**Background**

Small mould and die shops need cavities in hardened steel that no cutter can reach. They need a die-sinking EDM machine: it sinks a shaped electrode into the work by sparks under oil. It comes with its own pulse generator and oil plant. One toolmaker sets it up, then leaves it to sink on its own.

**Goals**

- Take work up to 700 x 400 x 180 mm and 400 kg, on a clamping face of at least 500 x 250 mm.
- Position the work over at least 300 x 220 mm, read to 0.01 mm. If this is done by hand, it takes no more than 30 N.
- Sink at least 160 mm under automatic gap control, and withdraw at 100 mm/s or faster to clear debris.
- Leave at least 400 mm between electrode chuck and table when fully raised.
- Carry a 40 kg electrode and hold it when power fails. Square it by 1.5 degrees and turn it by 3 degrees either way.
- Rough at 50 A or more; finish at 1 A or less.
- Cover the tallest work with 50 mm of oil within 6 minutes of starting to fill. Filter to 25 microns or finer.

**Constraints**

- 200 machines a year; factory cost at most 28,000 euros.
- Dry mass at most 1,800 kg, generator included.
- Goes through a doorway 1.4 m wide and 2.5 m high, in separable units if need be.
- Clamping face no higher than 1.1 m above the floor.
- Supply: 400 V three-phase, 16 A socket.
- Work is clamped in 12 mm T-slots; electrodes have 16 mm shanks.
- Workshop air with oil mist and dust, 10 to 35 °C.
- ISO 28881 and IEC 60204-1. Sparking must stop if less than 40 mm of oil covers the work.

---

**1. The loads: weight and oil, hardly any cutting force**

Sparks push with almost nothing, so weight sets the loads. I estimate the saddle at 160 kg, and the X slide with table and tank at 264 kg. Add 140 kg of oil and 400 kg of work, and about 965 kg moves in Y.

**2. A C-frame, with the tank moving under the ram**

The alternative is a bridge over a fixed tank. The tank is 1,078 mm wide, so two 150 mm legs make about 1,380 mm and leave 20 mm in the doorway. The beam also blocks a crane. A single column behind the tank leaves front and sides open. Its front stands 470 mm behind the ram's axis: 300 mm from table centre to tank rear, 125 mm of half travel, and 45 mm clear.

The generator gets its own cabinet on castors. Beside the 1,214 mm skirt, its 610 mm would not pass the door.

**3. The oil lives inside the bed**

A tank behind the machine would take more floor. Instead the bed bridges a reservoir of 1,170 x 660 x 375 mm on two piers, and the table top still comes to 968 mm. The charge is 275 l. With about 177 l in the bath and 15 l in filters and pipes, 83 l remain. Over 1.17 x 0.656 m that is 108 mm, above the baffles' holes, which end 90 mm above the floor.

**4. Wound by hand, on lined ways**

X and Y are set once per cavity and then locked. Two more servo axes would spend the cost target on motion used for a minute, so handwheels and 5 micron scales do it.

- Each axis runs on one vee and one flat, lined with 1.5 mm PTFE. The Y ways are 430 mm apart, the X ways 260 mm.
- Y thrust: 965 x 9.81 x 0.08 x 1.2 (for the vee's wedging) = about 910 N.
- A 25 x 5 ball screw at 90 % needs 0.8 N m, or 16 N at the 51 mm crank. A trapezoidal screw at 40 % needs about 35 N, over the limit.
- Travel is 350 x 250 mm. A lever and brass pin lock each screw.

**5. Two vertical motions: a slow lift and a quick ram**

One long servo stroke would need long rails and a long overhang. I split it.

- The head slides 200 mm on a dovetail. A worm gear motor turns a Tr20 x 4 screw, whose 4 degree lead angle locks itself.
- The ram moves 180 mm on two size 20 rails, 124 mm apart, with carriages 185 mm apart. Rolling guides avoid the stick-slip that would upset gap control.
- A 0.4 kW servo drives a 20 x 5 ball screw by a 2:1 belt: 3,000 / 2 x 5 / 60 = 125 mm/s. Rated thrust is 1.27 x 2 x 2π / 0.005 x 0.87 = 2.8 kN. A motor in line would add about 150 mm of height and lose the reduction.

**6. Squaring a live electrode**

The chuck hangs on a spherical washer. Four screws on a cone tilt it, and two screws against a 16 mm pin turn it. An 11 mm phenolic disc and shouldered sleeves insulate it from the platen. Four M8 holes in its face take electrodes too heavy for the 16 mm shank.

**7. The table does not stand on the tank**

The tank floor is 3 mm plate and would give under 400 kg. Six pads, 7.5 mm high and ground as a set, are welded through it. They stand on the slide's iron and carry the table; the floor carries only oil. An O-ring seals each screw.

**8. Oil level and fire**

A sliding gate sets the level: its crest stands 116 to 266 mm above the table. A float that rode on the gate would trust the operator: with the gate at its lowest, 180 mm work would stand 64 mm out of the oil and still spark. So the float stands still, on a bracket in the weir box, and trips at 180 + 40 + 5 to spare = 225 mm above the table, whatever the work.

To spark, the crest must stand at 235 mm or more; lower settings only let the oil down to reach the work. Over low work the chuck dips: at the ram's lowest its face is 103 mm above the table. The platen, 143 mm higher, then stays dry only while the oil itself stands below 246 mm. Through the 60 mm wide notch over the gate, the pump's full 50 l/min would stand about 38 mm above the crest and reach the bellows. So for deep sinking in low work the crest stays at 235 mm, and once the bath is full the flow into it is throttled to 7 l/min, which stands about 10 mm above the crest. That leaves 1 mm under the platen, to be tested; if it gets wet, the notch must be wider. A flame sensor and an automatic extinguisher back it up.

**9. A resistor generator and its heat**

A switched current source wastes less, but it costs development that 200 machines a year repay slowly. Twelve switched resistors are simple. From 95 V with 25 V at the gap, 10.5 ohm gives 6.7 A; eight of these and four finishing stages make 60 A, in steps down to 0.5 A.

The price is heat: 70 V x 60 A x 0.8 duty = 3.4 kW. The resistors therefore stand in their own flue, with two 150 mm fans. At an estimated 380 m³/h the air warms by 27 K. Coarse filter mats hold back dust and part of the oil mist.

**10. Making 200 a year**

- **Sand-cast iron GJL-300:** bed, column, saddle, slides, table, ram, bearing housings and nut brackets. Large walls are 16 mm, cored and ribbed to save mass, with 1 degree of draft and 4 to 5 mm to machine off. Main castings are stress relieved.
- **Laser-cut, bent and welded sheet:** 2 mm DC01 for skirt and most of the cabinet, 3 mm S235 for most of the tank. No press tools to pay off; bend radii equal the thickness, and pan corners are relieved.
- **Turned and milled:** holder in C45 and stainless steel, the gates' rod bushes in brass, gates and manifold in aluminium.
- **Bought:** screws, rails, bearings, motors, pump, filters, valves, scales, switchgear, transformer.

**11. Order of assembly**

1. Level the bed; bolt on the lifting beams.
2. Fit the Y screw, saddle, bearings, lock and wheel; repeat for X. Add scales and oil lines.
3. Slide in the reservoir; plumb pump and filters; close the skirt; hang the tray.
4. Bolt down tank and table; fit float, gates and valves.
5. Dowel and bolt the column; lower in lift and head.
6. Fit rails, ram, servo, bellows and holder; hang the tank door.
7. Build the cabinet, connect it, fit the covers, fill, and trip every interlock.

**12. Check against the brief**

| Target | Verdict |
|---|---|
| Work 700 x 400 x 180 mm | Met: tank inside 880 x 581 mm, door opening 823 mm |
| 400 kg | Not met away from the table's middle, see below |
| Clamping face | Met: 600 x 300 mm |
| Positioning, reading | Met: 350 x 250 mm, 5 microns |
| Hand force 30 N | About 16 N calculated; wiper drag to be tested |
| Sinking depth, withdrawal | Met: 180 mm, 125 mm/s |
| Chuck to table 400 mm | Met: 483 mm |
| Hold 40 kg without power | To be tested: 100 kg in all puts 0.4 N m on the motor brake; not held if the belt breaks, see below |
| Squaring and turning | Met: 2 degrees; 3 degrees moves the turning screws 2.1 mm |
| Current | Roughing met in the pulse: 60 A; at 0.8 duty it averages 48 A, so the buyer is to be asked which the 50 A means. Finishing at 0.5 A not shown: the strike circuit's (155 - 25) / 100 = 1.3 A must be switched off once the gap fires |
| Oil cover 50 mm | Met: 86 mm over 180 mm work |
| Spark stop at 40 mm of oil | Height met: the float trips 225 - 180 = 45 mm over the tallest work; the trip itself is to be tested. Stop not shown: it cuts only the transformer's mains, and the charged capacitors can spark on. What parts the chuck, see Standards, must open with the float too |
| Filling in 6 minutes | To be tested: 177 l at the pump's rated 50 l/min is 3.5 minutes |
| Filter | Met: 20 microns |
| Mass | Met as drawn: about 1,600 of 1,800 kg; guard, keep strips and Z brake are to be added to the sum |
| Doorway | Met: about 1,220 mm wide over the lifting eyes, with guard, tray and drain hose off and the table wound 60 mm right; about 2,250 mm high over the conduit |
| Table height | Met: 968 mm |
| Supply | Met: 7.2 + 2.8 + 1.1 = 11 A of 16 A in the heaviest phase |
| Shank and T-slots | Met: 16.05 mm bore, 12 mm slots |
| Workshop air | Inlets filtered; running at 35 °C to be tested |
| Standards | Not met: the bare chuck's 95 V, and about 110 x √2 = 155 V from the strike winding, break IEC 60204-1, which allows 60 V DC within touch. An interlocked guard round the tank must part the chuck from the generator, whose capacitors stay charged when the mains is cut. How it clears the tank's travel and the crane, and what parts the chuck, are to be worked out. The rest of both standards is to be tested |
| Cost | Not costed: parts and labour are to be summed against 28,000 euros before release; hand feeds, the resistor generator and tool-free sheet work serve it |

Weak spots, all open:

- **No keep strips.** Weight alone holds the slides down. With X at its left end and the tank empty, slide, table and tank balance roughly over the left way. The right way then unloads when 400 kg stands about 125 mm left of the table's centre (400 x (e - 40) = 160 x 215). Heavy work belongs in the middle. Keep strips must hold the saddle down along both Y ways; the bed gets two more faces to machine, and the Y scale and its reading head move clear of the right strip. The strips' section, and their way past tray, scale and lubricator, are to be worked out.
- **The belt lies between brake and ram.** If it breaks, the ram can sink. The Z screw needs a spring-applied brake of its own that drops in when ram scale and motor disagree. The load alone puts 100 x 9.81 x 0.005 / 2π = 0.8 N m on it, and it must also stop the fall; its torque, its seat by the pulley and its wiring are to be worked out.
- **Full head lift** leaves 290 mm of the 487 mm slide on the dovetail, with three of five gib screws. Its stiffness there under a 40 kg electrode is to be worked out; if it falls short, the column's dovetail must be longer.
- **The cabinet stands close.** The X wheel passes within millimetres of it, so it is rolled 150 mm to the right for work. Nothing holds it there yet: it needs braked castors and a floor stop.

**13. A lifting saddle, a sinking ram and a live chuck**

The keep strips, the Z screw's brake and the guard that parts the chuck are not yet in the model that follows. Leaving out any of them can hurt someone, so all three hold up its release.

design.py (build123d, millimetres) builds the pieces and their assembly, and ends with product, the parts list, where each made piece names the folder of its shop programs. Its other words: bodies: what moves as one, the first standing still; joins: how the copies of a body hold; joints: a tree, each at 0 in the pose drawn; stops: copies that meet at the end of a range; loops: pins that close a linkage; couples: gears, screws, belts and cables; springs: their two ends; order: each copy with the way it comes from, and how far; show: about six seconds of the product at work; along: threaded on before the wire is fixed; bends: pressed aside as the other moves; yearly: how many are made in a year; spec: the ratings, loads, sizes and flows of such a product; drives: what moves each axis; tools: tool points with their payload; harnesses: wires and cables with their ends, holds and runs, cut to length; fills: oil, gas, sand, potting or vacuum in a vessel, not drawn. Part 1 of 12:

FILE: design.py
"""Die-sinking EDM machine, 350 size: hand-fed X and Y table, servo ram, motor-lifted head, oil plant in the base, generator cabinet."""

import math
import re
from functools import cache

from build123d import *


UP, DOWN, LEFT, RIGHT, FRONT, BACK = (0, 0, 1), (0, 0, -1), (-1, 0, 0), (1, 0, 0), (0, -1, 0), (0, 1, 0)
AXES = {"X": RIGHT, "Y": BACK, "Z": UP}
SIDES = (-1, 1)
CUT = Mode.SUBTRACT


def both(half, middle=0):
    return (middle - half, middle + half)


def within(span, margin):
    return (span[0] + margin, span[1] - margin)


def facing(point, way, across=None):
    """A place at the point with its z along way, and its x along across."""
    return Location(Plane(origin=point, z_dir=way, x_dir=across))


# ---------------------------------------------------------------- standard threads and screws
PITCH = {3: 0.5, 4: 0.7, 5: 0.8, 6: 1, 8: 1.25, 10: 1.5, 12: 1.75, 16: 2}
CLEARANCE = {3: 3.4, 4: 4.5, 5: 5.5, 6: 6.6, 8: 9, 10: 11, 12: 13.5, 16: 17.5}
COUNTERBORE = {4: 8, 5: 10, 6: 11, 8: 15, 10: 18, 16: 26}
CAP_HEAD = {3: (5.5, 2.5), 4: (7, 3), 5: (8.5, 4), 6: (10, 5), 8: (13, 6), 10: (16, 8), 12: (18, 10), 16: (24, 14)}  # across, key
BUTTON_HEAD = {3: (5.7, 1.65, 2), 4: (7.6, 2.2, 2.5), 5: (9.5, 2.75, 3), 6: (10.5, 3.3, 4)}  # across, high, key
NUT = {3: (5.5, 2.4), 6: (10, 5.2), 8: (13, 6.8), 10: (16, 8.4), 16: (24, 14.8)}  # across flats, high
WASHER_T, LUG_T = 1.6, 1.5  # M6 and M8 washers, palm of a cable lug
CLINCH = {4: (5.4, 7.9), 5: (6.4, 8.7)}  # hole and body of a self-clinching nut
CAP, BUTTON, GRUB = "Cap screw", "Button screw", "Set screw"
STANDARD = {CAP: "ISO4762", BUTTON: "ISO7380", GRUB: "ISO4026"}
G34, G12, G_PITCH, G_ENGAGED = 26.44, 20.96, 1.814, 14  # G3/4 and G1/2 pipe threads
G14, G14_PITCH = 13.16, 1.337  # G1/4
TAP_DRILL = {G34: 24.5, G12: 19, G14: 11.8}
PIPES = {G34: (26.9, 20.5), G12: (21.3, 14.9)}  # outside, bore
PIPE_D, PIPE_BORE = PIPES[G34]
PIPE_THREAD, PORT_THREAD, PORT_DEPTH = 20, 17, 20
TAPER, GAUGE_LENGTH = 16, {G34: 11, G12: 9.8}  # R3/4 and R1/2 of ISO 7-1, on the long side of their gauge: two turns of the wrench pull them tight, in anaerobic sealant
TAP_OVER, DRILL_OVER = 2, 4  # pitches by which thread and hole pass a screw's tip

# ---------------------------------------------------------------- castings
WALL, DECK, PAD, SPOT = 16, 25, 5, 2  # a deck takes screws, a pad stands proud to be machined, a spot face is sunk
DRAFT, POCKET_DRAFT, CORE_R, FILLET, PAD_FILLET = 1, 2, 8, 5, 3
STOCK = 4  # cast on where a face is machined
OPEN = 10  # a cored room runs this far out through its opening

# ---------------------------------------------------------------- travels; y = 0 is the ram's axis
X_TRAVEL, Y_TRAVEL, HEAD_TRAVEL = 350, 250, 200
RAM_UP, RAM_DOWN = 30, 150
BALL_LEAD, LIFT_LEAD = 5, 4

# ---------------------------------------------------------------- bed
BED_HALF, BED_FRONT, BED_STEP, BED_REAR = 280, -365, 400, 790
BED_LEDGE, BED_TOP = 505, 675
TROUGH_HALF, TROUGH_FLOOR_HALF, TROUGH_FLOOR, TROUGH_REAR = 150, 102, 573, -148
WAIST_HALF, WAIST_BOTTOM, SHELF_SEAT, COLUMN_SEAT_T = 220, 450, 225, 30
FRONT_PIER, FRONT_PIER_HALF, FRONT_PIER_TOP, REAR_PIER = (-275, -160), 340, 470, (510, BED_REAR)
SOLE = (30, 55)
BED_CELLS = ((-132, 70), (84, 286), (300, 500))
FEET = [(-390, -220), (390, -220), (-275, 550), (275, 550), (0, 835)]
VEE_HALF, VEE_HIGH, FLAT_HIGH, LINER_T, WAY_GAP = 22, 18, 14, 1.5, 4
VEE_LINER_W, FLAT_LINER_W, VEE_LINER_RISE = 18, 42, 11.5
OIL_GROOVE_W, OIL_GROOVE_DEPTH, OIL_GROOVE_PITCH, OIL_GROOVE_SWING = 4, 0.7, 60, 12
WIPER_W, WIPER_H, WIPER_T, WIPER_PRESS, WIPER_OFF = 60, 30, 12, 0.5, 10
RAMP_L, RAMP_DROP, LIP_T, LIP_BEVEL = 6, 1.2, 8, 2  # lead-in of the X ways, and the wipers on their ends
Y_WAY_X, Y_WAY_HALF, Y_LINER = 215, 344, 400
BEAM_W, BEAM_H, BEAM_Z = 40, 50, 435
BEAM_YS = (FRONT_PIER[0] - PAD - BEAM_W / 2, BED_REAR + BEAM_W / 2)
EYE_X, EYE_BUSH_D, EYE_BUSH_BORE, EYE_BUSH_H = 580, 30, 17, 24
EYES = [Pos(x, y, BEAM_Z + BEAM_H / 2) for y in BEAM_YS for x in both(EYE_X)]
TRUNK_HOLE_D, TRUNK_Z = 120, 280
BED_EARTH = facing((-110, BED_REAR + 4, TRUNK_Z), BACK)

# ---------------------------------------------------------------- skirt and drain tray
SKIN = 2
SKIRT_HALF, SKIRT_FRONT, SKIRT_REAR, SKIRT_HEM, SKIRT_TOP = 605, -385, 890, 16, 496
SHOULDER_X, SHOULDER_Z, CREASE_Z, TOE = 537, 460, 175, (-305, 8)
SKIRT_FLANGE = 32
LID_TOP = SKIRT_TOP + SKIN
SHOULDER_SLOPE = (SKIRT_TOP - SHOULDER_Z) / (SKIRT_HALF - SHOULDER_X)
SIDE_PANEL_YS, SIDE_PANEL_ZS, PANEL_LAP, PANEL_EDGE = ((-305, -85), (330, 858)), (20, 408), 22, 10  # over the front feet; over the rear feet, drain, filters and pump
FILTER_HATCH_X, FILTER_HATCH_YS, FILTER_OPENING, SHOULDER_NOTCH = -232, (610, 810), (631, 788), 62  # the elements lift straight out
SLUDGE_HATCH = ((-505, -295), (225, 495))  # over the settling bay
TRAY_L, TRAY_W, TRAY_H, TRAY_FLAT, TRAY_RISE, TRAY_OFF = 503, 350, 157, 145, 29, 30
TRAY_SPOUT_X, TRAY_SPOUT_D, TUBE_WALL, TRAY_SPACER_Y, TRAY_SPACER_W, TRAY_SCREW_ZS = -70, 60, 2, 155, 30, (50, 110)
TRAY = Pos(-BED_HALF - PAD - TRAY_OFF, 30, LID_TOP + 1)

# ---------------------------------------------------------------- oil plant
RESERVOIR_L, RESERVOIR_W, RESERVOIR_H = 1170, 660, 375
RESERVOIR = Pos(0, (FRONT_PIER[1] + REAR_PIER[0]) / 2, SOLE[1])
BAFFLE_XS, BAFFLE_HOLE_D, BAFFLE_SILL, SUCTION_D, SUCTION_BEND, SUCTION_DIP = (-200, 200), 50, 40, 32, 64, 45
OIL_LITRES = 275  # with 177 l in the full work tank and 15 in filters and pipes, 108 mm are left: over the baffles' holes and the pump
SHELF_T, SHELF_TOP, SHELF_RISE, SHELF_SPAN = 4, 44, 170, (625, 880)
PIPE_Y, PIPE_Z, OUTLET_Z = 600, 130, 330
PUMP_X, PUMP_REACH = 420, 90
PUMP = Pos(PUMP_X, PIPE_Y, SHELF_TOP)
HEADER_X, HEADER_L, HEADER_W, HEADER_TAP_X, HEADER_BORE, BANJO_BORE, BANJO_WAIST = -420, 260, 45, 26, 19, 27, 21
FILTER_PITCH, FILTER_D, FILTER_H, FILTER_REACH = 180, 168, 330, 88
FILTERS = [Pos(HEADER_X + s * FILTER_PITCH / 2, PIPE_Y + HEADER_W / 2 + FILTER_REACH, SHELF_TOP) for s in SIDES]
HEADERS = [Pos(HEADER_X, PIPE_Y, z) for z in (PIPE_Z, OUTLET_Z)]
STOP_VALVE, STOP_VALVE_L = facing((PUMP_X - PUMP_REACH, PIPE_Y, PIPE_Z), LEFT, UP), 56
DELIVERY = STOP_VALVE * Pos(0, 0, STOP_VALVE_L - G_ENGAGED)
DELIVERY_L = PUMP_X - PUMP_REACH - STOP_VALVE_L - HEADER_X - HEADER_L / 2 + 2 * G_ENGAGED
CHECK_VALVE, CHECK_VALVE_L = HEADERS[1] * Pos(HEADER_TAP_X, 0, HEADER_W / 2), 60
STANDPIPE = CHECK_VALVE * Pos(0, 0, CHECK_VALVE_L - G_ENGAGED)
STANDPIPE_L, HOSE_END_L, HOSE_TAIL_D, HOSE_TAIL_L, HOSE_TAIL_BORE, HOSE_RING_T = 238, 88, 20, 48, 16, 1.5
LEVEL_GAUGE_Z, LEVEL_GAUGE_BOLTS, DRAIN_PLUG_AT, DRAIN_SOCKET_D, DRAIN_SOCKET_L = 228, 254, (245, 24), 30, 16

# ---------------------------------------------------------------- saddle and X slide; the table stands at the rear end of Y
TABLE_Y = Y_TRAVEL / 2
SADDLE = Pos(0, TABLE_Y, BED_TOP)
SADDLE_FRONT, SADDLE_REAR, SADDLE_TOP = BED_FRONT - TABLE_Y, BED_STEP - TABLE_Y, 116
NOTCH_HALF, NOTCH_Y, END_WALL = 148, -297, 22
WING_X, WING_Y, WING_ROOT, SADDLE_LEDGE, X_LAND, X_WAY_Y = 340, 175, 52, 88, 120, 130
CHANNEL_HALF, CHANNEL_FLOOR, TUNNEL_HALF, WAY_BEAM_H = 80, 84, 71, 50
SLIDE_X, SLIDE_Y, SLIDE_H, X_LINER = 437, 200, 99, 820
TABLE = SADDLE * Pos(0, 0, X_LAND + WAY_GAP + SLIDE_H)
X_SCREW_DROP, X_SEAT = 60, 370
BRACKET_HALF, BRACKET_L, BRACKET_AXIS, BRACKET_EAR = 65, 45, 28, 25
Y_NUT_Y, X_NUT_X, Y_THREAD, X_THREAD = -220, 90, 400, 530
Y_FEED = SADDLE * facing((0, NOTCH_Y, BRACKET_AXIS), FRONT, RIGHT)
X_FEED = TABLE * facing((X_SEAT, 0, -X_SCREW_DROP), RIGHT, BACK)
Y_NUT, X_NUT = Y_FEED * Pos(0, 0, NOTCH_Y - Y_NUT_Y), X_FEED * Pos(0, 0, X_NUT_X - X_SEAT)
FEEDS, FEED_NUTS = (Y_FEED, X_FEED), (Y_NUT, X_NUT)
BALL_NUT = {25: (40, 62, 48, 51), 20: (36, 58, 44, 47)}  # body, flange, flats, hole circle
BALL_NUT_L, BALL_NUT_FLANGE, BALL_NUT_HOLES = 51, 10, (0, 45, 135, 180, 225, 315)
NUT_PORT_ANGLE, NUT_PORT_D = 22.5, 3  # a ball nut's lubricant port lies between two of its bolts
NUT_FACE_PORT = Rot(0, 0, -NUT_PORT_ANGLE) * Pos(26, 0)
BEARING_BORE, BEARING_D, BEARING_W, BEARING_BALL, BALL_CIRCLE = 20, 47, 14, 8.37, 33.5  # 7204
SHIM_T = 0.5  # picked at assembly, so that the housing nips the outer rings by 0.03
HOUSING_D, HOUSING_L, HOUSING_BORE, HOUSING_FLANGE_D, HOUSING_FLANGE_T, HOUSING_BOSS, HOUSING_RIB = 70, 63, 38, 110, 14, 70, 24
SLEEVE_D, SLEEVE_L, FEED_JOURNAL, FEED_END_D, FEED_END_L = 30, 22, 60, 17, 55
LOCK_Z, LOCK_STUD, LOCK_GAP, LOCK_BORE, LOCK_PIN_D = 2 * BEARING_W + SLEEVE_L / 2, 25, 5, 6.8, 6.5
WHEEL_Z, WHEEL_D, WHEEL_W, WHEEL_HUB, DIAL_D, DIAL_W = 65, 142, 44, 40, 116, 30
DIAL_TICKS = ((100, 1, 0.2, 4.5), (10, 2, 0.3, 9))  # count, cutter, depth and length: 0.05 mm a short tick, 0.5 a long one
INDEX_L, INDEX_DEPTH = 12, 0.3
CRANK = Pos(-18, 48, WHEEL_Z + DIAL_W + WHEEL_W - 11)
LOCK_PIN = facing((SLEEVE_D / 2, 0, LOCK_Z), RIGHT)
Y_LOCK = Y_FEED * facing((HOUSING_BOSS + LOCK_GAP, 0, LOCK_Z), RIGHT, BACK)
X_LOCK = X_FEED * facing((SLIDE_Y + LOCK_GAP, 0, LOCK_Z), RIGHT, UP)
X_WAYS = SADDLE * Pos(0, 0, X_LAND) * Rot(0, 0, 90)
SCALE_H, SCALE_T, SCALE_ENDS, SCALE_HOLES, READER_DROP, READER_L = 28, 18, 138, 115, 23, 56
X_MEASURES, Y_MEASURES, Z_MEASURES = 370, 270, 220
Y_SCALE = SADDLE * facing((BED_HALF + PAD, 60, 10), RIGHT, BACK)
X_SCALE = TABLE * facing((0, SLIDE_Y + PAD, -88), BACK, LEFT)
Y_READER, X_READER = Y_SCALE * Pos(-Y_TRAVEL / 2, -READER_DROP), X_SCALE * Pos(0, -READER_DROP)
WIPERS = [(frame * Pos(0, y), offset) for frame, offset, liner in ((SADDLE, Y_WAY_X, Y_LINER), (X_WAYS, X_WAY_Y, X_LINER)) for y in both(liner / 2 + WIPER_OFF)]
VEE_WIPERS, FLAT_WIPERS = ([frame * Pos(s * offset, 0) for frame, offset in WIPERS] for s in SIDES)
X_WAY_END = WING_X - STOCK
VEE_LIPS, FLAT_LIPS = ([SADDLE * facing((end * X_WAY_END, s * X_WAY_Y, X_LAND), (end, 0, 0), (0, end, 0)) for end in SIDES] for s in SIDES)

# ---------------------------------------------------------------- way oil, on the saddle's rear face
LUBRICATOR, LUBRICATOR_OUTLET = SADDLE * facing((BED_HALF + PAD, 224, 72), RIGHT, BACK), facing((28, 0, 30), RIGHT)
GALLERY_D, OIL_HOLE_D, OIL_PORT_DEPTH, RIB_X = 5, 4, 12, TUNNEL_HALF + WALL / 2
OIL_TUBE_D, OIL_TUBE_WALL, OIL_TUBE_BEND, OIL_TUBE_SLANT, OIL_TUBE_IN, FEED_TUBE_Z = 4, 0.5, 12, 30, 6, 145
DISTRIBUTOR_W, DISTRIBUTOR_T, DISTRIBUTOR_SPAN, OUTLET_ZS = 30, 16, (10, 106), (20, 34, 48, 62, 76)
METER_L, UNION_L, BANJO_REACH, FITTING_THREAD = 20, 14, 20, 6  # M8 x 1
DISTRIBUTOR_X, OIL_TUBE_Y, Y_GALLERY_Z = (RIB_X + Y_WAY_X) / 2, SADDLE_REAR + DISTRIBUTOR_T / 2, 40
DISTRIBUTOR = SADDLE * Pos(DISTRIBUTOR_X, OIL_TUBE_Y)
DISTRIBUTOR_INLET = DISTRIBUTOR * Pos(0, 0, DISTRIBUTOR_SPAN[1])
OUTLETS = [DISTRIBUTOR * facing((s * DISTRIBUTOR_W / 2, 0, z), (s, 0, 0), BACK) for s, z in (*[(-1, z) for z in OUTLET_ZS], (1, Y_GALLERY_Z))]
GALLERIES = (  # x and z of the port, y of the oil hole, and z of that hole's mouth
    (-Y_WAY_X, Y_GALLERY_Z, 0, WAY_GAP),  # Y vee
    (-RIB_X, OUTLET_ZS[4], -X_WAY_Y, X_LAND + VEE_HIGH),  # X vee
    (0, OUTLET_ZS[4], -70, CHANNEL_FLOOR - WALL),  # drips on the Y screw
    (RIB_X, OUTLET_ZS[3], NUT_FACE_PORT.position.X, X_NUT.position.Z - BRACKET_AXIS - BED_TOP),  # X nut
    (RIB_X, OUTLET_ZS[4], X_WAY_Y, X_LAND + FLAT_HIGH),  # X flat
    (Y_WAY_X, Y_GALLERY_Z, 0, WAY_GAP),  # Y flat
)
OIL_PORTS = [SADDLE * facing((x, SADDLE_REAR, z), BACK, RIGHT) * Rot(0, 0, angle) for (x, z, _, _), angle in zip(GALLERIES, (*[OIL_TUBE_SLANT] * 3, 0, 0, 180))]
NUT_OIL_HOLE = facing((NUT_FACE_PORT.position.X, -BRACKET_AXIS, RIB_X - X_NUT_X), FRONT)
NUT_OIL_RISE, NUT_OIL_RUN = BRACKET_AXIS + NUT_FACE_PORT.position.Y + 2, X_NUT_X - RIB_X + 1  # up through the bracket, then along it to the nut's flange

# ---------------------------------------------------------------- worktable and work tank, from the middle of the slide's top
TANK_T = 3
TABLE_L, TABLE_W, TABLE_H, SLOT_PITCH, TABLE_POCKET_PITCH, TABLE_RIBS = 600, 300, 63, 85, 136, (-270, 0, 270)
TABLE_PAD_D, TABLE_PAD_H, TABLE_SINK, SEAL_RING_T = 32, 7.5, 20, 1
TABLE_SEAL_BORE, TABLE_SEAL_CORD, TABLE_SEAL_SEAT = 14, 3, 2.3  # the seat's depth alone squeezes the O-ring, by 23 %
TABLE_TOP = TABLE_PAD_H + TABLE_H
WORKTABLE = TABLE * Pos(0, 0, TABLE_TOP)
SLOT_THROAT, SLOT_ROOM, SLOT_LIP, SLOT_DEPTH = 12, 20, 12, 20.5  # T-slot 12
TABLE_TERMINAL = WORKTABLE * facing((230, TABLE_W / 2, -35), BACK)
TANK_LEFT, TANK_RIGHT, TANK_FRONT, TANK_REAR, TANK_TOP = -645, 433, -290, 300, 390
WALL_TOP, PARTITION_X, RIM_W, JAMB_T, SILL_Z = TANK_TOP - TANK_T, -450, 30, 6, 62
DOOR_W, DOOR_H, DOOR_DEPTH, DOOR_T, DOOR_STANDS = 880, 360, 17, 2.5, 20
GASKET_W, GASKET_T, GASKET_WALL, GASKET_BEND = 20, 20, 2.5, 40  # hollow: the latches squeeze it by 2.5, with 0.2 N a mm
DOOR_BOX_W, DOOR_BOX_H, DOOR_BOX_DEPTH, DOOR_BOX_T, DOOR_BOX_RISE = 790, 308, 30, 1.5, 17
DOOR_DRAINS, DOOR_DRAIN_PITCH, DOOR_DRAIN_W, DOOR_DRAIN_DEPTH = 4, 220, 60, 12
NAME_PLATE_W, NAME_PLATE_H, NAME_PLATE_T = 170, 56, 1
DOOR = TABLE * facing((-9, TANK_FRONT - DOOR_STANDS, 212), BACK, LEFT)
NAME_PLATE = TABLE * facing((310, TANK_FRONT - DOOR_STANDS, 354), FRONT, RIGHT)
HINGE_X, HINGE_OUT, HINGE_ZS, KNUCKLE_D, HINGE_PIN_D, HINGE_PIN_IN = -463, 23, (135, 324), 22, 10, 25
HINGE_BLOCK_H, HINGE_LEAF_H, HINGE_LEAF_L, HINGE_LEAF_T = 44, 40, 61, 7
HINGES = [TABLE * Pos(HINGE_X, TANK_FRONT - HINGE_OUT, z) for z in HINGE_ZS]
LATCH_Y, LATCH_ZS, LATCH_REACH, LATCH_T, LATCH_SWING, LATCH_PIN_D = -243, (108, 343), 56, 6, 45, 8
LATCHES = [TABLE * facing((TANK_RIGHT + 3, LATCH_Y, z), RIGHT, BACK) for z in LATCH_ZS]
LATCH_STOP_R, LATCH_STOP_D, LATCH_STOP_IN, LATCH_DWELL, LATCH_BOSS_D, LATCH_BOSS_L, LATCH_THREAD = 12, 5, 8, 8, 34, 26, 16
SHOULDER_D, SHOULDER_L, WAVE_H = 10, 10, 1.4  # the wave washer as fitted, between its flat and its free height
SHOULDER_SINK = SHOULDER_L - LATCH_T - WAVE_H
GUTTER_L, GUTTER_W, GUTTER_H, GUTTER_FALL = 1088, 50, 13, 0.7
GUTTER = TABLE * Pos(TANK_LEFT + SKIN, TANK_FRONT, 0.5) * Rot(0, -GUTTER_FALL, 0)  # its low end is welded to the floor's edge
GUTTER_PIPE, GUTTER_PIPE_D, GUTTER_PIPE_WALL, GUTTER_PIPE_BEND = TABLE * Pos(-560, TANK_FRONT + 11, TANK_T), 12, 1.5, 20
GUTTER_PIPE_ROUTE = [(0, 0, 0), (0, 0, -26), (0, 275, -32)]  # it ends over the tray at all ends of travel
SUMP_L, SUMP_W, SUMP_H = 195, 290, 35
SUMP = TABLE * Pos(TANK_LEFT + SUMP_L / 2, TANK_REAR - SUMP_W / 2, -SUMP_H)
DRAIN, DRAIN_D = TABLE * Pos(-603, 50, -SUMP_H), 48
GATE_X, GATE_YS, GATE_W, GATE_T, GATE_PLAY, ROD_D = -598, (-5, 115), 80, 16, 0.2, 14  # level gate, drain gate
GATE_HS, GATE_LIFTS, KNOB_ZS, ROD_THREADS, GATE_THREAD = (184, 60), (150, 45), (502, 489), (14, 12), 18
GATES = [TABLE * Pos(GATE_X, y, TANK_T) for y in GATE_YS]
DRAIN_PORT_W, DRAIN_PORT_H = 30, 40  # 110 l/min from a full tank, which half fills the tray
WEIR_X, WEIR_SPAN, WEIR_TOP = GATE_X - GATE_T / 2 - GATE_PLAY, (-70, 180), 347
ROD_BUSHES, ROD_BUSH_D, ROD_BUSH_DROP, ROD_GROOVE = [TABLE * Pos(GATE_X, y, TANK_TOP) for y in GATE_YS], 34, 10, (-3, -7)
MANIFOLD_W, MANIFOLD_H, MANIFOLD_SPAN, MANIFOLD_BORE, VALVE_SEAT = 40, 55, (-235, 270), 14, 30.5
VALVE_RING_T, FOOT_SEAL_T, FOOT_SEAL_PRESS, VALVE_HOLE = 1.5, 2.5, 0.5, 34  # a headwork pulls tight on its ring, clear of the cover, and squeezes the seal under its foot by a fifth
FLUSH_Y, FLUSH_BORE, FILL_Y, FILL_BORE, FILL_PIPE_L, RISER_Y, RISER_L = -115, 7, 60, 12, 333, 240, 410
MANIFOLD, MANIFOLD_END = TABLE * Pos(-558, 0, TANK_TOP), facing((0, MANIFOLD_SPAN[0], -19), FRONT)
RISER_PORT, FILL_PORT, GAUGE_PORT = (facing((0, y, -MANIFOLD_H), DOWN) for y in (RISER_Y, FILL_Y, FLUSH_Y))
FLUSH_PORT, BRANCH_L, BRANCH_PITCH = facing((MANIFOLD_W / 2, FLUSH_Y, -40), RIGHT, BACK), 36, 14
RISER, FILL_PIPE = (MANIFOLD * port * Pos(0, 0, -G_ENGAGED) for port in (RISER_PORT, FILL_PORT))
RISER_SLEEVE, RISER_SLEEVE_D, RISER_SLEEVE_L = MANIFOLD * Pos(0, RISER_Y, -TANK_TOP - SUMP_H - 4), 32, 300
INLET_W, INLET_H, INLET_R, INLET_SPAN, INLET_ANGLE, INLET_HOLE = 40, 20, 3, (-18, 240), 28, 23
INLET_DUCT = MANIFOLD * Pos(0, FILL_Y, TANK_T + INLET_H / 2 - TANK_TOP) * Rot(0, 0, INLET_ANGLE)
HOSE_GROMMET, GROMMET_HOLE = MANIFOLD * FLUSH_PORT * Pos(0, 0, PARTITION_X - TANK_T - MANIFOLD.position.X - MANIFOLD_W / 2), 34
SKIM_SPAN, SKIM_ZS = (WEIR_SPAN[0] + 25, WEIR_SPAN[1] - 25), (160, 355)
FLOAT_X, FLOAT_ARM, FLOAT_ARM_W, FLOAT_FOOT, FLOAT_MIDDLE, FLOAT_TRIP, FLOAT_THREAD = -502, 62, 30, 36, 35, 225, 14  # it trips so far above the table: 40 over the tallest work, and 5 to spare
FLOAT_BRACKET = TABLE * facing((FLOAT_X, WEIR_SPAN[0] + TANK_T, TABLE_TOP + FLOAT_TRIP - FLOAT_MIDDLE - SKIN), UP, BACK)
LEVEL_SWITCH = FLOAT_BRACKET * Pos(FLOAT_ARM, 0, SKIN)
CLAMP_BUSH_H, THUMB_SCREW_L = 19, 16
LEVEL_LOCK = ROD_BUSHES[0] * facing((0, ROD_D / 2 + THUMB_SCREW_L, CLAMP_BUSH_H - 5), BACK, RIGHT)
VALVES, NEEDLE_TURNS = [MANIFOLD * Pos(0, y, VALVE_RING_T) for y in (FLUSH_Y, FILL_Y)], 4
HOSE_ENDS = [STANDPIPE * Pos(0, 0, STANDPIPE_L - G_ENGAGED), RISER * Pos(0, 0, RISER_L - G_ENGAGED) * Rot(0, 0, 115)]
BEND_START, BEND_R, BEND_ANGLE, BEND_TAIL = 28, 38, 45, 52  # the bent end under the riser leads the hose rearward, over the tray's rim
BENT_MOUTH = Pos(BEND_R, 0, BEND_START) * Rot(0, BEND_ANGLE, 0) * Pos(-BEND_R, 0, BEND_TAIL)
HOSE_MOUTHS = [HOSE_ENDS[0] * Pos(0, 0, HOSE_END_L), HOSE_ENDS[1] * BENT_MOUTH]
GAUGE = TABLE * facing((-589, TANK_FRONT, 315), FRONT, RIGHT)
GAUGE_STEM, GAUGE_UNION_L = GAUGE * facing((0, 0, -44), DOWN), 16
WORK_L, WORK_W, WORK_H, CLAMP_X, CLAMP_T = 150, 100, 50, 100, 14
CLAMPS = [WORKTABLE * Rot(0, 0, a) * Pos(CLAMP_X, 0) for a in (0, 180)]
NOZZLES, NOZZLE_BARB = [WORKTABLE * Rot(0, 0, a) * Pos(215, 0) for a in (30, 150)], facing((40, 0, 38), RIGHT)

# ---------------------------------------------------------------- column, from its foot
COLUMN = Pos(0, 0, BED_TOP)
COLUMN_FRONT, COLUMN_REAR, COLUMN_TOP, COLUMN_HALF, COLUMN_FOOT_HALF, COLUMN_FLANGE = 470, 770, 1337, 110, 165, 35
THROAT_Z, ARM_FACE, ARM_BOTTOM, ARM_TOP = 725, 110, 800, 1290
COLUMN_SEAT_HALF, COLUMN_SEAT, COLUMN_PAD = 215, (450, 785), 2
DOVETAIL_ROOT, DOVETAIL_DEPTH, DOVETAIL_ANGLE, GIB_T, SLIDE_PLAY = 62, 22, 60, 10, 0.04
COLUMN_WINDOWS, WINDOW_W, WINDOW_H, COLUMN_COVER_W, COLUMN_COVER_SPAN = (200, 550, 950), 110, 200, 180, (70, 1090)
COLUMN_COVER = COLUMN * Pos(0, COLUMN_REAR + COLUMN_PAD)
COLUMN_EYE = Pos(30, 575, COLUMN_TOP + COLUMN_PAD)
LIFT_PLATE_T, LIFT_GEAR_H, LIFT_THREAD, LIFT_BRACKET_H, LIFT_NUT_D, LIFT_SHAFT_HOLE, LIFT_STOP_D, LIFT_STOP_Y = 15, 75, 305, 50, 32, 16, 16, -50
LIFT_Y, LIFT_BRACKET_Z, LIFT_SLOT_W, LIFT_SEAT_HALF, LIFT_SEAT_REAR = 172, 915, 52, 94, 407
LIFT = COLUMN * Pos(0, LIFT_Y, ARM_TOP - LIFT_PLATE_T)
THRUST, THRUST_D, THRUST_H, THRUST_BALL, THRUST_CIRCLE = LIFT * Pos(0, 0, LIFT_PLATE_T - 4), 28, 9, 4.76, 21.5  # 51102
LIFT_NUT = COLUMN * Pos(0, LIFT_Y, LIFT_BRACKET_Z)
LIFT_STOP_L = ARM_TOP - LIFT_PLATE_T - LIFT_BRACKET_Z - LIFT_BRACKET_H - HEAD_TRAVEL
SENSOR_BAR_X, SENSOR_BAR_T, SENSOR_BAR_W, SENSOR_BAR_FOOT, SENSOR_FACE, SENSOR_L, OVERTRAVEL = -44, 3, 28, 26, -31, 30, 3
LIFT_LIMITS = [LIFT * facing((SENSOR_FACE, 0, z), LEFT, BACK) for z in (-LIFT_STOP_L - OVERTRAVEL, OVERTRAVEL - LIFT_STOP_L - HEAD_TRAVEL - LIFT_BRACKET_H)]
BOTTLE_D, BOTTLE_H, BOTTLE_OFF, BOTTLE_BRACKET_T, BAND_Z = 88, 327, 53, 3, 151
BOTTLE_BRACKET = COLUMN * Pos(-COLUMN_HALF, 148, 800)
BOTTLE = BOTTLE_BRACKET * Pos(-BOTTLE_OFF, 0, BOTTLE_BRACKET_T)
BAND_STUD = BOTTLE_BRACKET * facing((0, 0, BAND_Z), LEFT)
LAMP = COLUMN * Pos(-COLUMN_HALF, 560, 795)
CONDUIT_ELBOW = COLUMN * Pos(-20, 520, COLUMN_TOP + COLUMN_PAD)
SENSOR_ELBOW = COLUMN * facing((-52, COLUMN_FRONT - COLUMN_PAD, 695), FRONT, (1, 0, 2))
FLAME_SENSOR = COLUMN * facing((40, COLUMN_FRONT - COLUMN_PAD, 685), FRONT, RIGHT)
CONDUIT_MOUTH, CABLE_MOUTH, ELBOW_NECK, ELBOW_THREAD = facing((-58, 0, 58), LEFT), facing((-32, 0, 32), LEFT), 4, 12
GAP_ELBOW, RETURN_ELBOW = (COLUMN * facing((s * COLUMN_HALF, 560, 735), (s, 0, 0), slant) for s, slant in zip(SIDES, ((0, 2, 1), (0, 1, 2))))
LEAD_HOLES, LEAD_HOLE_D = [LAMP * facing((0, 0, 0), LEFT), FLAME_SENSOR * Pos(0, 8)], 10
TIE_POSTS, TIE_POST_L = [COLUMN * facing((0, COLUMN_REAR - WALL, z), FRONT, RIGHT) for z in (80, 425, 825, 1075)], 120

# ---------------------------------------------------------------- head, from the underside of its slide; it stands at its lowest
HEAD = COLUMN * Pos(0, 0, ARM_BOTTOM)
HEAD_BACK_H, HEAD_H, HEAD_WEB, BRIDGE_T, CHEEK_X, CHEEK_FRONT, RAIL_SEAT = 487, 605, 65, 20, 96, -70, 58
RAIL_X, RAIL_W, RAIL_L, RAIL_Z, RAIL_PITCH, RAIL_HOLES, GUIDE_H, CARRIAGE_ZS = 62, 20, 480, 245, 60, 8, 30, (210, 395)  # size 20, with 16 of rail to spare where the ram meets a buffer
RAILS = [HEAD * facing((s * RAIL_X, RAIL_SEAT, RAIL_Z), FRONT, UP) for s in SIDES]
CARRIAGES = [HEAD * facing((s * RAIL_X, RAIL_SEAT, z), FRONT, UP) for s in SIDES for z in CARRIAGE_ZS]
RAIL_SHOULDER, MOTOR_PAD_HALF, MOTOR_PAD_FRONT, SUPPORT_D = 3, 82, 32, 40
GIB_Y, GIB_L, GIB_SEAT_X, GIB_SEAT_D, GIB_SCREW_ZS, HEAD_LOCK_STUD = ARM_FACE - DOVETAIL_DEPTH / 2, 472, 74, 8.5, (30, 135, 240, 345, 450), 40  # three screws and the lock stay on the dovetail at full lift
WAY_NIPPLES, WAY_GREASE_X, GREASE_HOLE_D = [facing((s * COLUMN_HALF, 97, 190), (s, 0, 0)) for s in SIDES], 94, 3  # behind the cover's edge
LIFT_NIPPLE = facing((COLUMN_HALF, 77, LIFT_BRACKET_Z + LIFT_BRACKET_H / 2 - ARM_BOTTOM), RIGHT)  # feeds the lift nut through slide and bracket
LIFT_GREASE = facing((0, ARM_FACE - DOVETAIL_DEPTH - 1 - LIFT_Y, LIFT_BRACKET_H / 2), FRONT)
CARRIAGE_PORT, GUN_HOLE_D, NIPPLE_KNEE, NIPPLE_THREAD, NIPPLE_SEAT_D = Pos(32, 0, GUIDE_H), 16, 8, 9, 11
HEAD_EYES = [Pos(x, 5, HEAD_H) for x in both(70)]
HEAD_LOCK = HEAD * facing((GIB_SEAT_X + HEAD_LOCK_STUD, GIB_Y, 275), RIGHT, UP)
SUPPORT_SEAT, SUPPORT_FLANGE, SUPPORT_INNER, Z_THREAD, Z_JOURNAL, Z_END_D, Z_END_L = 19, 15, 36, 260, 45, 12, 35  # FK15
Z_SCREW = HEAD * Pos(0, 0, HEAD_H - SUPPORT_SEAT)
SUPPORT = Z_SCREW * Rot(180, 0, 0)
BELT_PITCH, BELT_W, MOTOR_TEETH, SCREW_TEETH, BELT_CENTRES, PULLEY_W = 5, 15, 20, 40, 98.7, 20  # HTD 5M, 350 long
MOTOR_Z, MOTOR_PLATE_T, PULLEY_Z, CABLE_SLOT_X = 633, 8, 644, 70
MOTOR_PILOT, MOTOR_SEAT_D, MOTOR_SOCKETS = 50, 50.05, [facing((39, 0, z), RIGHT, BACK) for z in (-75, -110)]  # power with brake, encoder
Z_MOTOR = HEAD * Pos(0, BELT_CENTRES, MOTOR_Z)
GUARD_W, GUARD_L, GUARD_H, GUARD_T, GUARD_Y, GUARD_POST_L = 80, 190, 64, 1.5, 52, 30
GUARD_POSTS = [HEAD * Pos(0, y, MOTOR_Z + MOTOR_PLATE_T) for y in (47, 135)]
BELT_GUARD = HEAD * facing((0, GUARD_Y, MOTOR_Z + MOTOR_PLATE_T + GUARD_POST_L + GUARD_T), DOWN, LEFT)
Z_SCALE_X, Z_SCALE_Y, Z_SCALE_Z, BUFFER_H = 90, -48, 235, 20
Z_SCALE = HEAD * facing((Z_SCALE_X, Z_SCALE_Y, Z_SCALE_Z), LEFT, DOWN)
Z_READER = Z_SCALE * Pos((RAM_UP - RAM_DOWN) / 2, -READER_DROP)
COVER_T, COVER_FRONT, COVER_FACE_HALF, COVER_BEVEL, COVER_TOP = 1.5, -110, 90, 16, 690
COVER_EDGE, COVER_SEAM, COVER_REAR, COVER_STEP = 35, 118, 195, 493
COVER_HALF, HEAD_PLATE_T = COLUMN_HALF + COVER_T, 6
DIAL_BAR_T = 6
INDICATOR = HEAD * facing((0, CHEEK_FRONT - DIAL_BAR_T, 95), FRONT, RIGHT)
CONDUIT_GLAND = HEAD * facing((CABLE_SLOT_X, COVER_REAR, 663), BACK)
PLUNGER = facing((0, 70, 14), BACK, RIGHT)
DIAL_FINGER, FINGER_T, FINGER_BEND, FINGER_PRESS, FINGER_FREE = INDICATOR * PLUNGER, 0.6, 2.5, 0.4, 2  # bent 2 degrees further than it sits, each leg presses with 4.5 N
FINGER_HALF, FINGER_CROWN, FINGER_H, FINGER_LEG, FINGER_REACH = 6.5, 28, 36, (6, 20), 31
PLUNGER_STROKE, RACK_END, PLUNGER_COLLAR, ARBOR_FOOT = 5, 78, (-52, -50), 17

# ---------------------------------------------------------------- ram and electrode holder, from the platen's underside
RAM_OUT = 110
RAM = HEAD * Pos(0, 0, -RAM_OUT)
PLATEN_L, PLATEN_W, PLATEN_T = 250, 170, 21
PLATEN_EDGE_HOLE, PLATEN_EDGE_THREAD = facing((112, -PLATEN_W / 2, PLATEN_T / 2), FRONT), 14  # M8, for the arm of a test indicator
RAM_HALF, RAM_FRONT, RAM_BACK, RAM_WALL, RAM_WING_HALF, RAM_WING_T = 38, -45, RAIL_SEAT - GUIDE_H, 12, 86, 15
DIAL_BLADE, BLADE_T, BLADE_OUT, BLADE_FOOT, BLADE_L = HEAD * Pos(0, RAM_FRONT, 157), 3, 22, 24, 192
RAM_FOOT_L, RAM_FOOT_W, RAM_FOOT_T, RAM_HEAD_T, RAM_WINDOWS = 124, 104, 18, 45, (150, 470)
RAM_TOP = RAM_OUT + HEAD_H - BRIDGE_T - BUFFER_H - RAM_UP
Z_NUT = RAM * Pos(0, 0, RAM_TOP)
RAM_NIPPLE_X, RAM_GALLERY_Y = RAM_WING_HALF - 3, 20.5  # each nipple feeds two carriages through the wing
RAM_NIPPLES = [facing((RAM_NIPPLE_X, RAM_GALLERY_Y, RAM_OUT + z + CARRIAGE_PORT.position.X), RIGHT) for z in CARRIAGE_ZS]
RAM_GALLERY_L = RAM_NIPPLE_X + RAIL_X + 3
BELLOWS_L, BELLOWS_W, BELLOWS_H, BELLOWS_FOLDS, BELLOWS_FOLD = 176, 162, RAM_OUT - PLATEN_T - HEAD_PLATE_T, 9, 14
BELLOWS_CUFF, BELLOWS_LIP, BELLOWS_WALL, BELLOWS_FRAME_W, BELLOWS_FRAME_T, BELLOWS_HOLES = 5, 1, 3, 12, 3, (both(78), both(28))
HOLDER_FLANGE_D, HOLDER_FLANGE_T, HOLDER_NECK_D, HOLDER_D = 118, 20, 60, 142
SWIVEL_Z, SWIVEL_T, TILT_Z, TILT_T, INSULATOR_T, CHUCK_DISC_T, CHUCK_H, SHANK_D, SLEEVE_HOLE = -40, 21, -82, 18, 11, 9, 50, 16, 9
SWIVEL, TILT_PLATE, CHUCK = RAM * Pos(0, 0, SWIVEL_Z), RAM * Pos(0, 0, TILT_Z), RAM * Pos(0, 0, TILT_Z - INSULATOR_T)
SLEEVE_FLANGE_D, SLEEVE_FLANGE_T, SLEEVE_IN = 18, 4, 8  # the sleeves reach into the insulator: 7 of creepage at the least
ELECTRODE_THREADS, ELECTRODE_THREAD_L = [Rot(0, 0, a) * facing((22, 0, -CHUCK_H), DOWN) for a in range(45, 360, 90)], 14  # M8 in the live chuck's face, for heavy electrodes
SWIVEL_BORE, SWIVEL_BEVEL, SWIVEL_PIN, SWIVEL_PIN_D, LUG_XS, LUG_W, LUG_H = 30, 12, Pos(0, -41), 16, (22, 34), 14, 17  # the pin stands between the two swivel screws
DOWEL_OVER, SWIVEL_PIN_HOLE = 0.015, 15.98  # an m6 dowel, pressed into a hole from an undersize reamer
JACK_ANGLE, JACK_TIP, JACK_L, JACK_HEAD_D, JACK_HEAD_H = 40, (46, 14), 40, 22, 13
PIVOT_D, PIVOT_L, PIVOT_THREAD, PIVOT_SEAT, BALL_SEAT_T = 12, 20, 16, 7, 7  # a shoulder screw, pulled tight on the flange's spigot
PIVOT = TILT_PLATE * facing((0, 0, PIVOT_SEAT + PIVOT_L), DOWN)
DRIVE_PIN, DRIVE_PIN_D, DRIVE_PIN_HOLE, DRIVE_PIN_L, DRIVE_PIN_TIP = Rot(0, 0, 112.5) * Pos(31, 0), 10.02, 9.99, 36, 2  # it keys the tilt plate to the swivel plate
DRIVE_HEAD_D, DRIVE_HEAD_H, DRIVE_SLOT_W, DRIVE_SLOT_L = 11.92, 3, 12, 16  # the short head lets the plate tilt 2 degrees
JACKS = [TILT_PLATE * Rot(0, 0, a) * Pos(JACK_TIP[0], 0, JACK_TIP[1]) * Rot(0, JACK_ANGLE, 0) * Pos(0, 0, JACK_L) for a in range(0, 360, 90)]
GAP_TERMINAL = CHUCK * Rot(0, 0, 100) * facing((HOLDER_D / 2 - 12, 0, -CHUCK_DISC_T), DOWN, RIGHT)
ELECTRODE_W, ELECTRODE_OUT, SHANK_IN, SPARK_GAP = 40, 62, 35, 0.3

# ---------------------------------------------------------------- generator cabinet, from the floor under the middle of its door
CABINET = Pos(924, -598) * Rot(0, 0, -10)
CAB_HALF, CAB_FRONT, CAB_REAR, CAB_HEM, CAB_TOP, CAB_FLANGE = 305, 85, 750, 22, 1688, 35
CAB_INNER = CAB_HALF - SKIN
CASTOR_H, CAB_FLOOR_T, BEARER_T, CAM_T, CAB_SHELF_Z = 100, 4, 3, 4, 1076
CASTORS = [CABINET * Pos(x, y, CASTOR_H) * Rot(0, 0, 90) for x in both(225) for y in (170, 655)]
CASTOR_WHEEL_D = 75
CASTOR_AXLE = facing((22, 0, CASTOR_WHEEL_D / 2 - CASTOR_H), BACK)
CONSOLE_FACE, CONSOLE_BACK, CONSOLE_TOP, DESK_TOP, DESK_EDGE, CONSOLE_BOTTOM = 72, 185, 1607, 1243, 1103, 1082
DESK_SLOPE = math.degrees(math.atan2(DESK_TOP - DESK_EDGE, CONSOLE_FACE))
PANEL = CABINET * facing((0, CONSOLE_FACE, 0), FRONT, RIGHT)
DESK = CABINET * Pos(0, 0, DESK_EDGE) * Rot(DESK_SLOPE, 0, 0)
SCREEN_X, CONTROLS_X, SCREEN_W, SCREEN_H = -37, 198, 304, 234
SCREEN = PANEL * Pos(SCREEN_X, 1409, -SKIN)
SCREEN_STUDS = [SCREEN * Pos(x, y) * Rot(180, 0, 0) for x in both(178) for y in both(100)]
METERS = [PANEL * Pos(CONTROLS_X, z) for z in (1466, 1373)]
METER_STUDS = ((-26, -20), (26, 20))
BUZZER, START, STOP = PANEL * Pos(CONTROLS_X + 4, 1282), DESK * Pos(CONTROLS_X, 110), DESK * Pos(CONTROLS_X, 38)
KEYPAD, KEYPAD_W, KEYPAD_H, KEY_PITCH = DESK * Pos(SCREEN_X, 82), 262, 124, 25.2
CAB_DOOR_H = CAB_SHELF_Z - CAB_HEM
CAB_DOOR = CABINET * facing((0, 0, CAB_HEM + CAB_DOOR_H / 2), BACK, LEFT)
CAB_HINGES = [CABINET * Pos(CAB_HALF + 7, CAB_FRONT - 1, z) for z in (200, 900)]
CONSOLE_AXIS, CONSOLE_SWING, CONSOLE_TAB, CONSOLE_RETURN = Pos(CAB_HALF + 7, CONSOLE_BACK - 1), 95, (-268, -248), 16  # its tab is screwed to the shelf behind the locked door
CONSOLE_HINGES = [CABINET * CONSOLE_AXIS * Pos(0, 0, z) for z in (1160, 1530)]
STAY_POST, STAY_PIN, STAY_Z, STAY_W, STAY_BUSH_D, STAY_PLAY = Pos(245, 105), Pos(60, 70), CONSOLE_BOTTOM + 2 * SKIN, 20, 7, 0.4
STAY_SHUT, STAY_OPEN = ((CONSOLE_AXIS * Rot(0, 0, angle) * CONSOLE_AXIS.inverse() * STAY_PIN).position - STAY_POST.position for angle in (0, CONSOLE_SWING))
STAY, STAY_SLIDER = CABINET * STAY_POST * facing((0, 0, STAY_Z), UP, STAY_SHUT), CABINET * STAY_PIN * Pos(0, 0, STAY_Z)
DOOR_LOCK = CABINET * facing((-216, 0, 594), FRONT, RIGHT)
CAM_RAMP, CAM_RAMP_ANGLE = 20, 12
HATCH_W, HATCH_H = 320, 235
HATCH = CABINET * facing((-CAB_HALF, 275, 882), LEFT, FRONT)
HATCH_PULL = HATCH * Pos(115, -15)
POCKET_W, POCKET_H, POCKET_DEPTH = 290, 104, 40
POCKET = CABINET * facing((POCKET_DEPTH - CAB_INNER, 245, 690), LEFT, FRONT)
VENT_Y, VENT_Z, VENT_PITCH, VENTS = 628, 1412, 24.6, 15
HOOD_W, HOOD_H, HOOD_SLOTS = 210, 47, 18
HOOD = CABINET * Pos(137, 305, CAB_TOP)
HOOD_TOP = HOOD * facing((0, 0, HOOD_H), DOWN, RIGHT)
REAR_PANEL = CABINET * facing((0, CAB_REAR, 0), BACK, LEFT)
INTAKE_Z, MAT_W, MAT_H, MAT_T, MAT_COVER_T, SEAM_GAP = 301, 436, 280, 12, 1.5, 1
AIR_FILTER = REAR_PANEL * Pos(0, INTAKE_Z, SKIN)
DECK_GAP, SEAL_HALF = 5, CAB_HALF - CAB_FLANGE - 2  # floor, shelf and roof stand back from door and panels; seals close the gaps, so all air passes a mat
DOOR_SEAL_L = SEAL_HALF - CONSOLE_TAB[1] - 1  # the upper one ends at the console's tab

PANEL_SEALS = [REAR_PANEL * Pos(0, z, -DECK_GAP) for z in (CASTOR_H - 15, CAB_SHELF_Z - 15, CAB_TOP - 15)]
FAN_W, FAN_T, FAN_HOLE_INSET = 120, 38, 7.5
MAIN_SWITCH = CABINET * facing((CAB_HALF, 300, 1250), RIGHT, BACK)

# ---------------------------------------------------------------- switchgear, under the cabinet's shelf
TRANSFORMER, TRANSFORMER_H = CABINET * Pos(0, 540, CASTOR_H + CAB_FLOOR_T), 325
GEAR_PLATE, GEAR_PLATE_W, GEAR_PLATE_H = CABINET * facing((0, 400, 665), FRONT, RIGHT), 520, 770
GEAR = GEAR_PLATE * Pos(0, 0, SKIN)
RAIL_YS, DIN_RAIL_L, DIN_H = (220, 0, -200), 380, 7.5
DIN_RAILS = [GEAR * Pos(x, y) for x, y in zip((0, 0, -60), RAIL_YS)]
FUSE_RAIL, FUSE_HOLDER = GEAR_PLATE * facing((0, 60, 0), DOWN, LEFT), (81, 95, 70)
REVERSER, REVERSER_CASE = FUSE_RAIL * Pos(110, 0), (108, 85, 66)
DUCT_W, DUCT_H, DUCT_WALL, DUCT_PITCH, DUCT_SLOT, DUCT_L, UPRIGHT_L, DUCT_YS = 40, 60, 2, 20, 12, 430, 480, (330, 110, -110)
UPRIGHT_X = (DUCT_L + DUCT_W) / 2 + DUCT_WALL
DUCTS = [GEAR * Pos(0, y) for y in DUCT_YS]
UPRIGHTS = [GEAR * Pos(s * UPRIGHT_X, DUCT_YS[1]) * Rot(0, 0, 90 * s) for s in SIDES]  # 24 V on the left, mains on the right
BREAKER, MINI_CONTACTOR, TERMINAL_BLOCK = (36, 85, 66), (45, 58, 71), (31, 48, 40)  # wide, high, deep
DEVICES = {  # copy, rail, x on the plate, case
    "Q1": ("Main breaker", 0, 140, (54, 85, 66)), "Q2": ("Pump breaker", 0, 80, (45, 90, 76)), "G1": ("Control supply", 0, -140, (40, 125, 111)),
    "F1": ("Branch breaker-1", 0, 20, BREAKER), "F2": ("Branch breaker-2", 0, -20, BREAKER), "F3": ("Branch breaker-3", 0, -60, BREAKER),
    "K0": ("Safety relay", 1, -140, (22.5, 100, 113)), "K1": ("Generator contactor", 1, 140, (45, 85, 95)),
    "K2": ("Motor contactor-1", 1, 80, MINI_CONTACTOR), "K3": ("Motor contactor-2", 1, 20, MINI_CONTACTOR), "K4": ("Motor contactor-3", 1, -60, MINI_CONTACTOR),
    "X1": ("Mains terminal block", 2, 100, TERMINAL_BLOCK), "XE": ("Earth terminal block", 2, 60, TERMINAL_BLOCK),
    "XS": ("Bridged terminal block-1", 2, -60, TERMINAL_BLOCK), "XM": ("Bridged terminal block-2", 2, -100, TERMINAL_BLOCK), "XP": ("Bridged terminal block-3", 2, -140, TERMINAL_BLOCK),
}
SERVO_DRIVE, DRIVE_PLUGS = GEAR * Pos(180, -265), [Pos(0, y, 170) * Rot(0, 0, 90) for y in (55, 20, -15, -50)]  # supply, command, encoder, motor
LIFT_CAPACITOR, LIFT_CAPACITOR_H = GEAR * Pos(0, -250), 57
PANEL_SEAM, SOCKET_L, SOCKET_W, SOCKET_H, SOCKET_FLANGE, INSERT_DEPTH, MODULE_PITCH = 620, 94, 43, 29, 3, 14, 18  # connector size 16B
SOCKETS = [REAR_PANEL * Pos(x, 520, SKIN) for x in (0, 100, -100)]  # head, machine, gap
HOOD_MOUTH = facing((0, -SOCKET_L / 2 - 28, SOCKET_H + 45), FRONT)
MAINS_GLAND, MAINS_PLUG = REAR_PANEL * Pos(-240, 135, SKIN), CABINET * facing((330, 1200, 32), (1, 2, 0))
DOOR_SWITCH = CABINET * facing((-200, CAB_FRONT + DECK_GAP, CAB_SHELF_Z - 18), FRONT, RIGHT)
DOOR_SWITCH_L, DOOR_SWITCH_H, DOOR_SWITCH_T = 52, 26, 10
DOOR_MAGNET = DOOR_SWITCH * facing((0, 18 - SKIN, 2 * DOOR_SWITCH_T), FRONT, RIGHT)
EARTH_STUDS = [*[CABINET * facing((CAB_INNER, y, z), LEFT, way) for y, z, way in ((640, 390, UP), (150, 700, DOWN), (250, 1400, DOWN), (640, 900, DOWN), (125, 1400, DOWN), (45, 480, UP))],
               REAR_PANEL * facing((-170, 900, 0), DOWN, FRONT)]  # four on the side, console, door, rear panel
ON_STUD, TOOTHED_T = Pos(0, 0, 1), 0.7

# ---------------------------------------------------------------- generator and control, on the cabinet's shelf
SHELF = CABINET * Pos(0, 0, CAB_SHELF_Z)
SHELF_HOLES = {"mains": (268, 380), "control": (-272, 322), "scales": (-272, 250), "secondary": (-5, 450), "electrode": (-5, 496), "work": (-193, 717)}
COMPUTER = SHELF * Pos(-165, 430)
COMPUTER_PORTS, MONITOR_PORTS = [facing((x, -80, 36), FRONT, RIGHT) for x in (-70, 53, 87)], [facing((x, -90, -42), DOWN, RIGHT) for x in (-135, -41)]  # supply, USB, HDMI; supply, HDMI
SINK_W, SINK_L, SINK_H, SINK_LIFT = 200, 300, 60, 3
SINK = SHELF * Pos(125, 345, SINK_LIFT)
FANS = [HOOD * Pos(0, 0, -SKIN), SINK * Pos(0, -25, -SINK_LIFT - SKIN)]  # the second blows up through the shelf into the heat sink's fins
RECTIFIER, RECTIFIER_H, RECTIFIER_PITCH, RECTIFIER_ROW = SINK * Pos(0, 105, SINK_H) * Rot(0, 0, -90), 27, 18, 11
BOARD_T, BOARD_HOLE, BOARD_MARGIN, STANDOFF_H = 1.6, 4.3, 6, 10
CONTROL_BOARD, CONTROL_BOARD_W, CONTROL_BOARD_L = SHELF * Pos(-105, 250, STANDOFF_H), 200, 130
CONTROL_BOARD_HOLES = [(x, y) for x in (*both(CONTROL_BOARD_W / 2 - BOARD_MARGIN), 0) for y in both(CONTROL_BOARD_L / 2 - BOARD_MARGIN)]
CONTROL_PLUGS = {"J1": (-50, 54), "J2": (-50, 34), "J3": (60, 48), "J4": (-86, -34), "J5": (-86, 0), "J6": (-86, 34), "J7": (68, -52), "J8": (90, 0)}
PULSE_BOARD, PULSE_BOARD_W, PULSE_BOARD_L = SINK * Pos(0, -45, SINK_H + STANDOFF_H), 136, 200
PULSE_BOARD_HOLES = [*[(x, y) for x in both(PULSE_BOARD_W / 2 - BOARD_MARGIN) for y in both(PULSE_BOARD_L / 2 - BOARD_MARGIN)], *[(x, 0) for x in both(30)]]
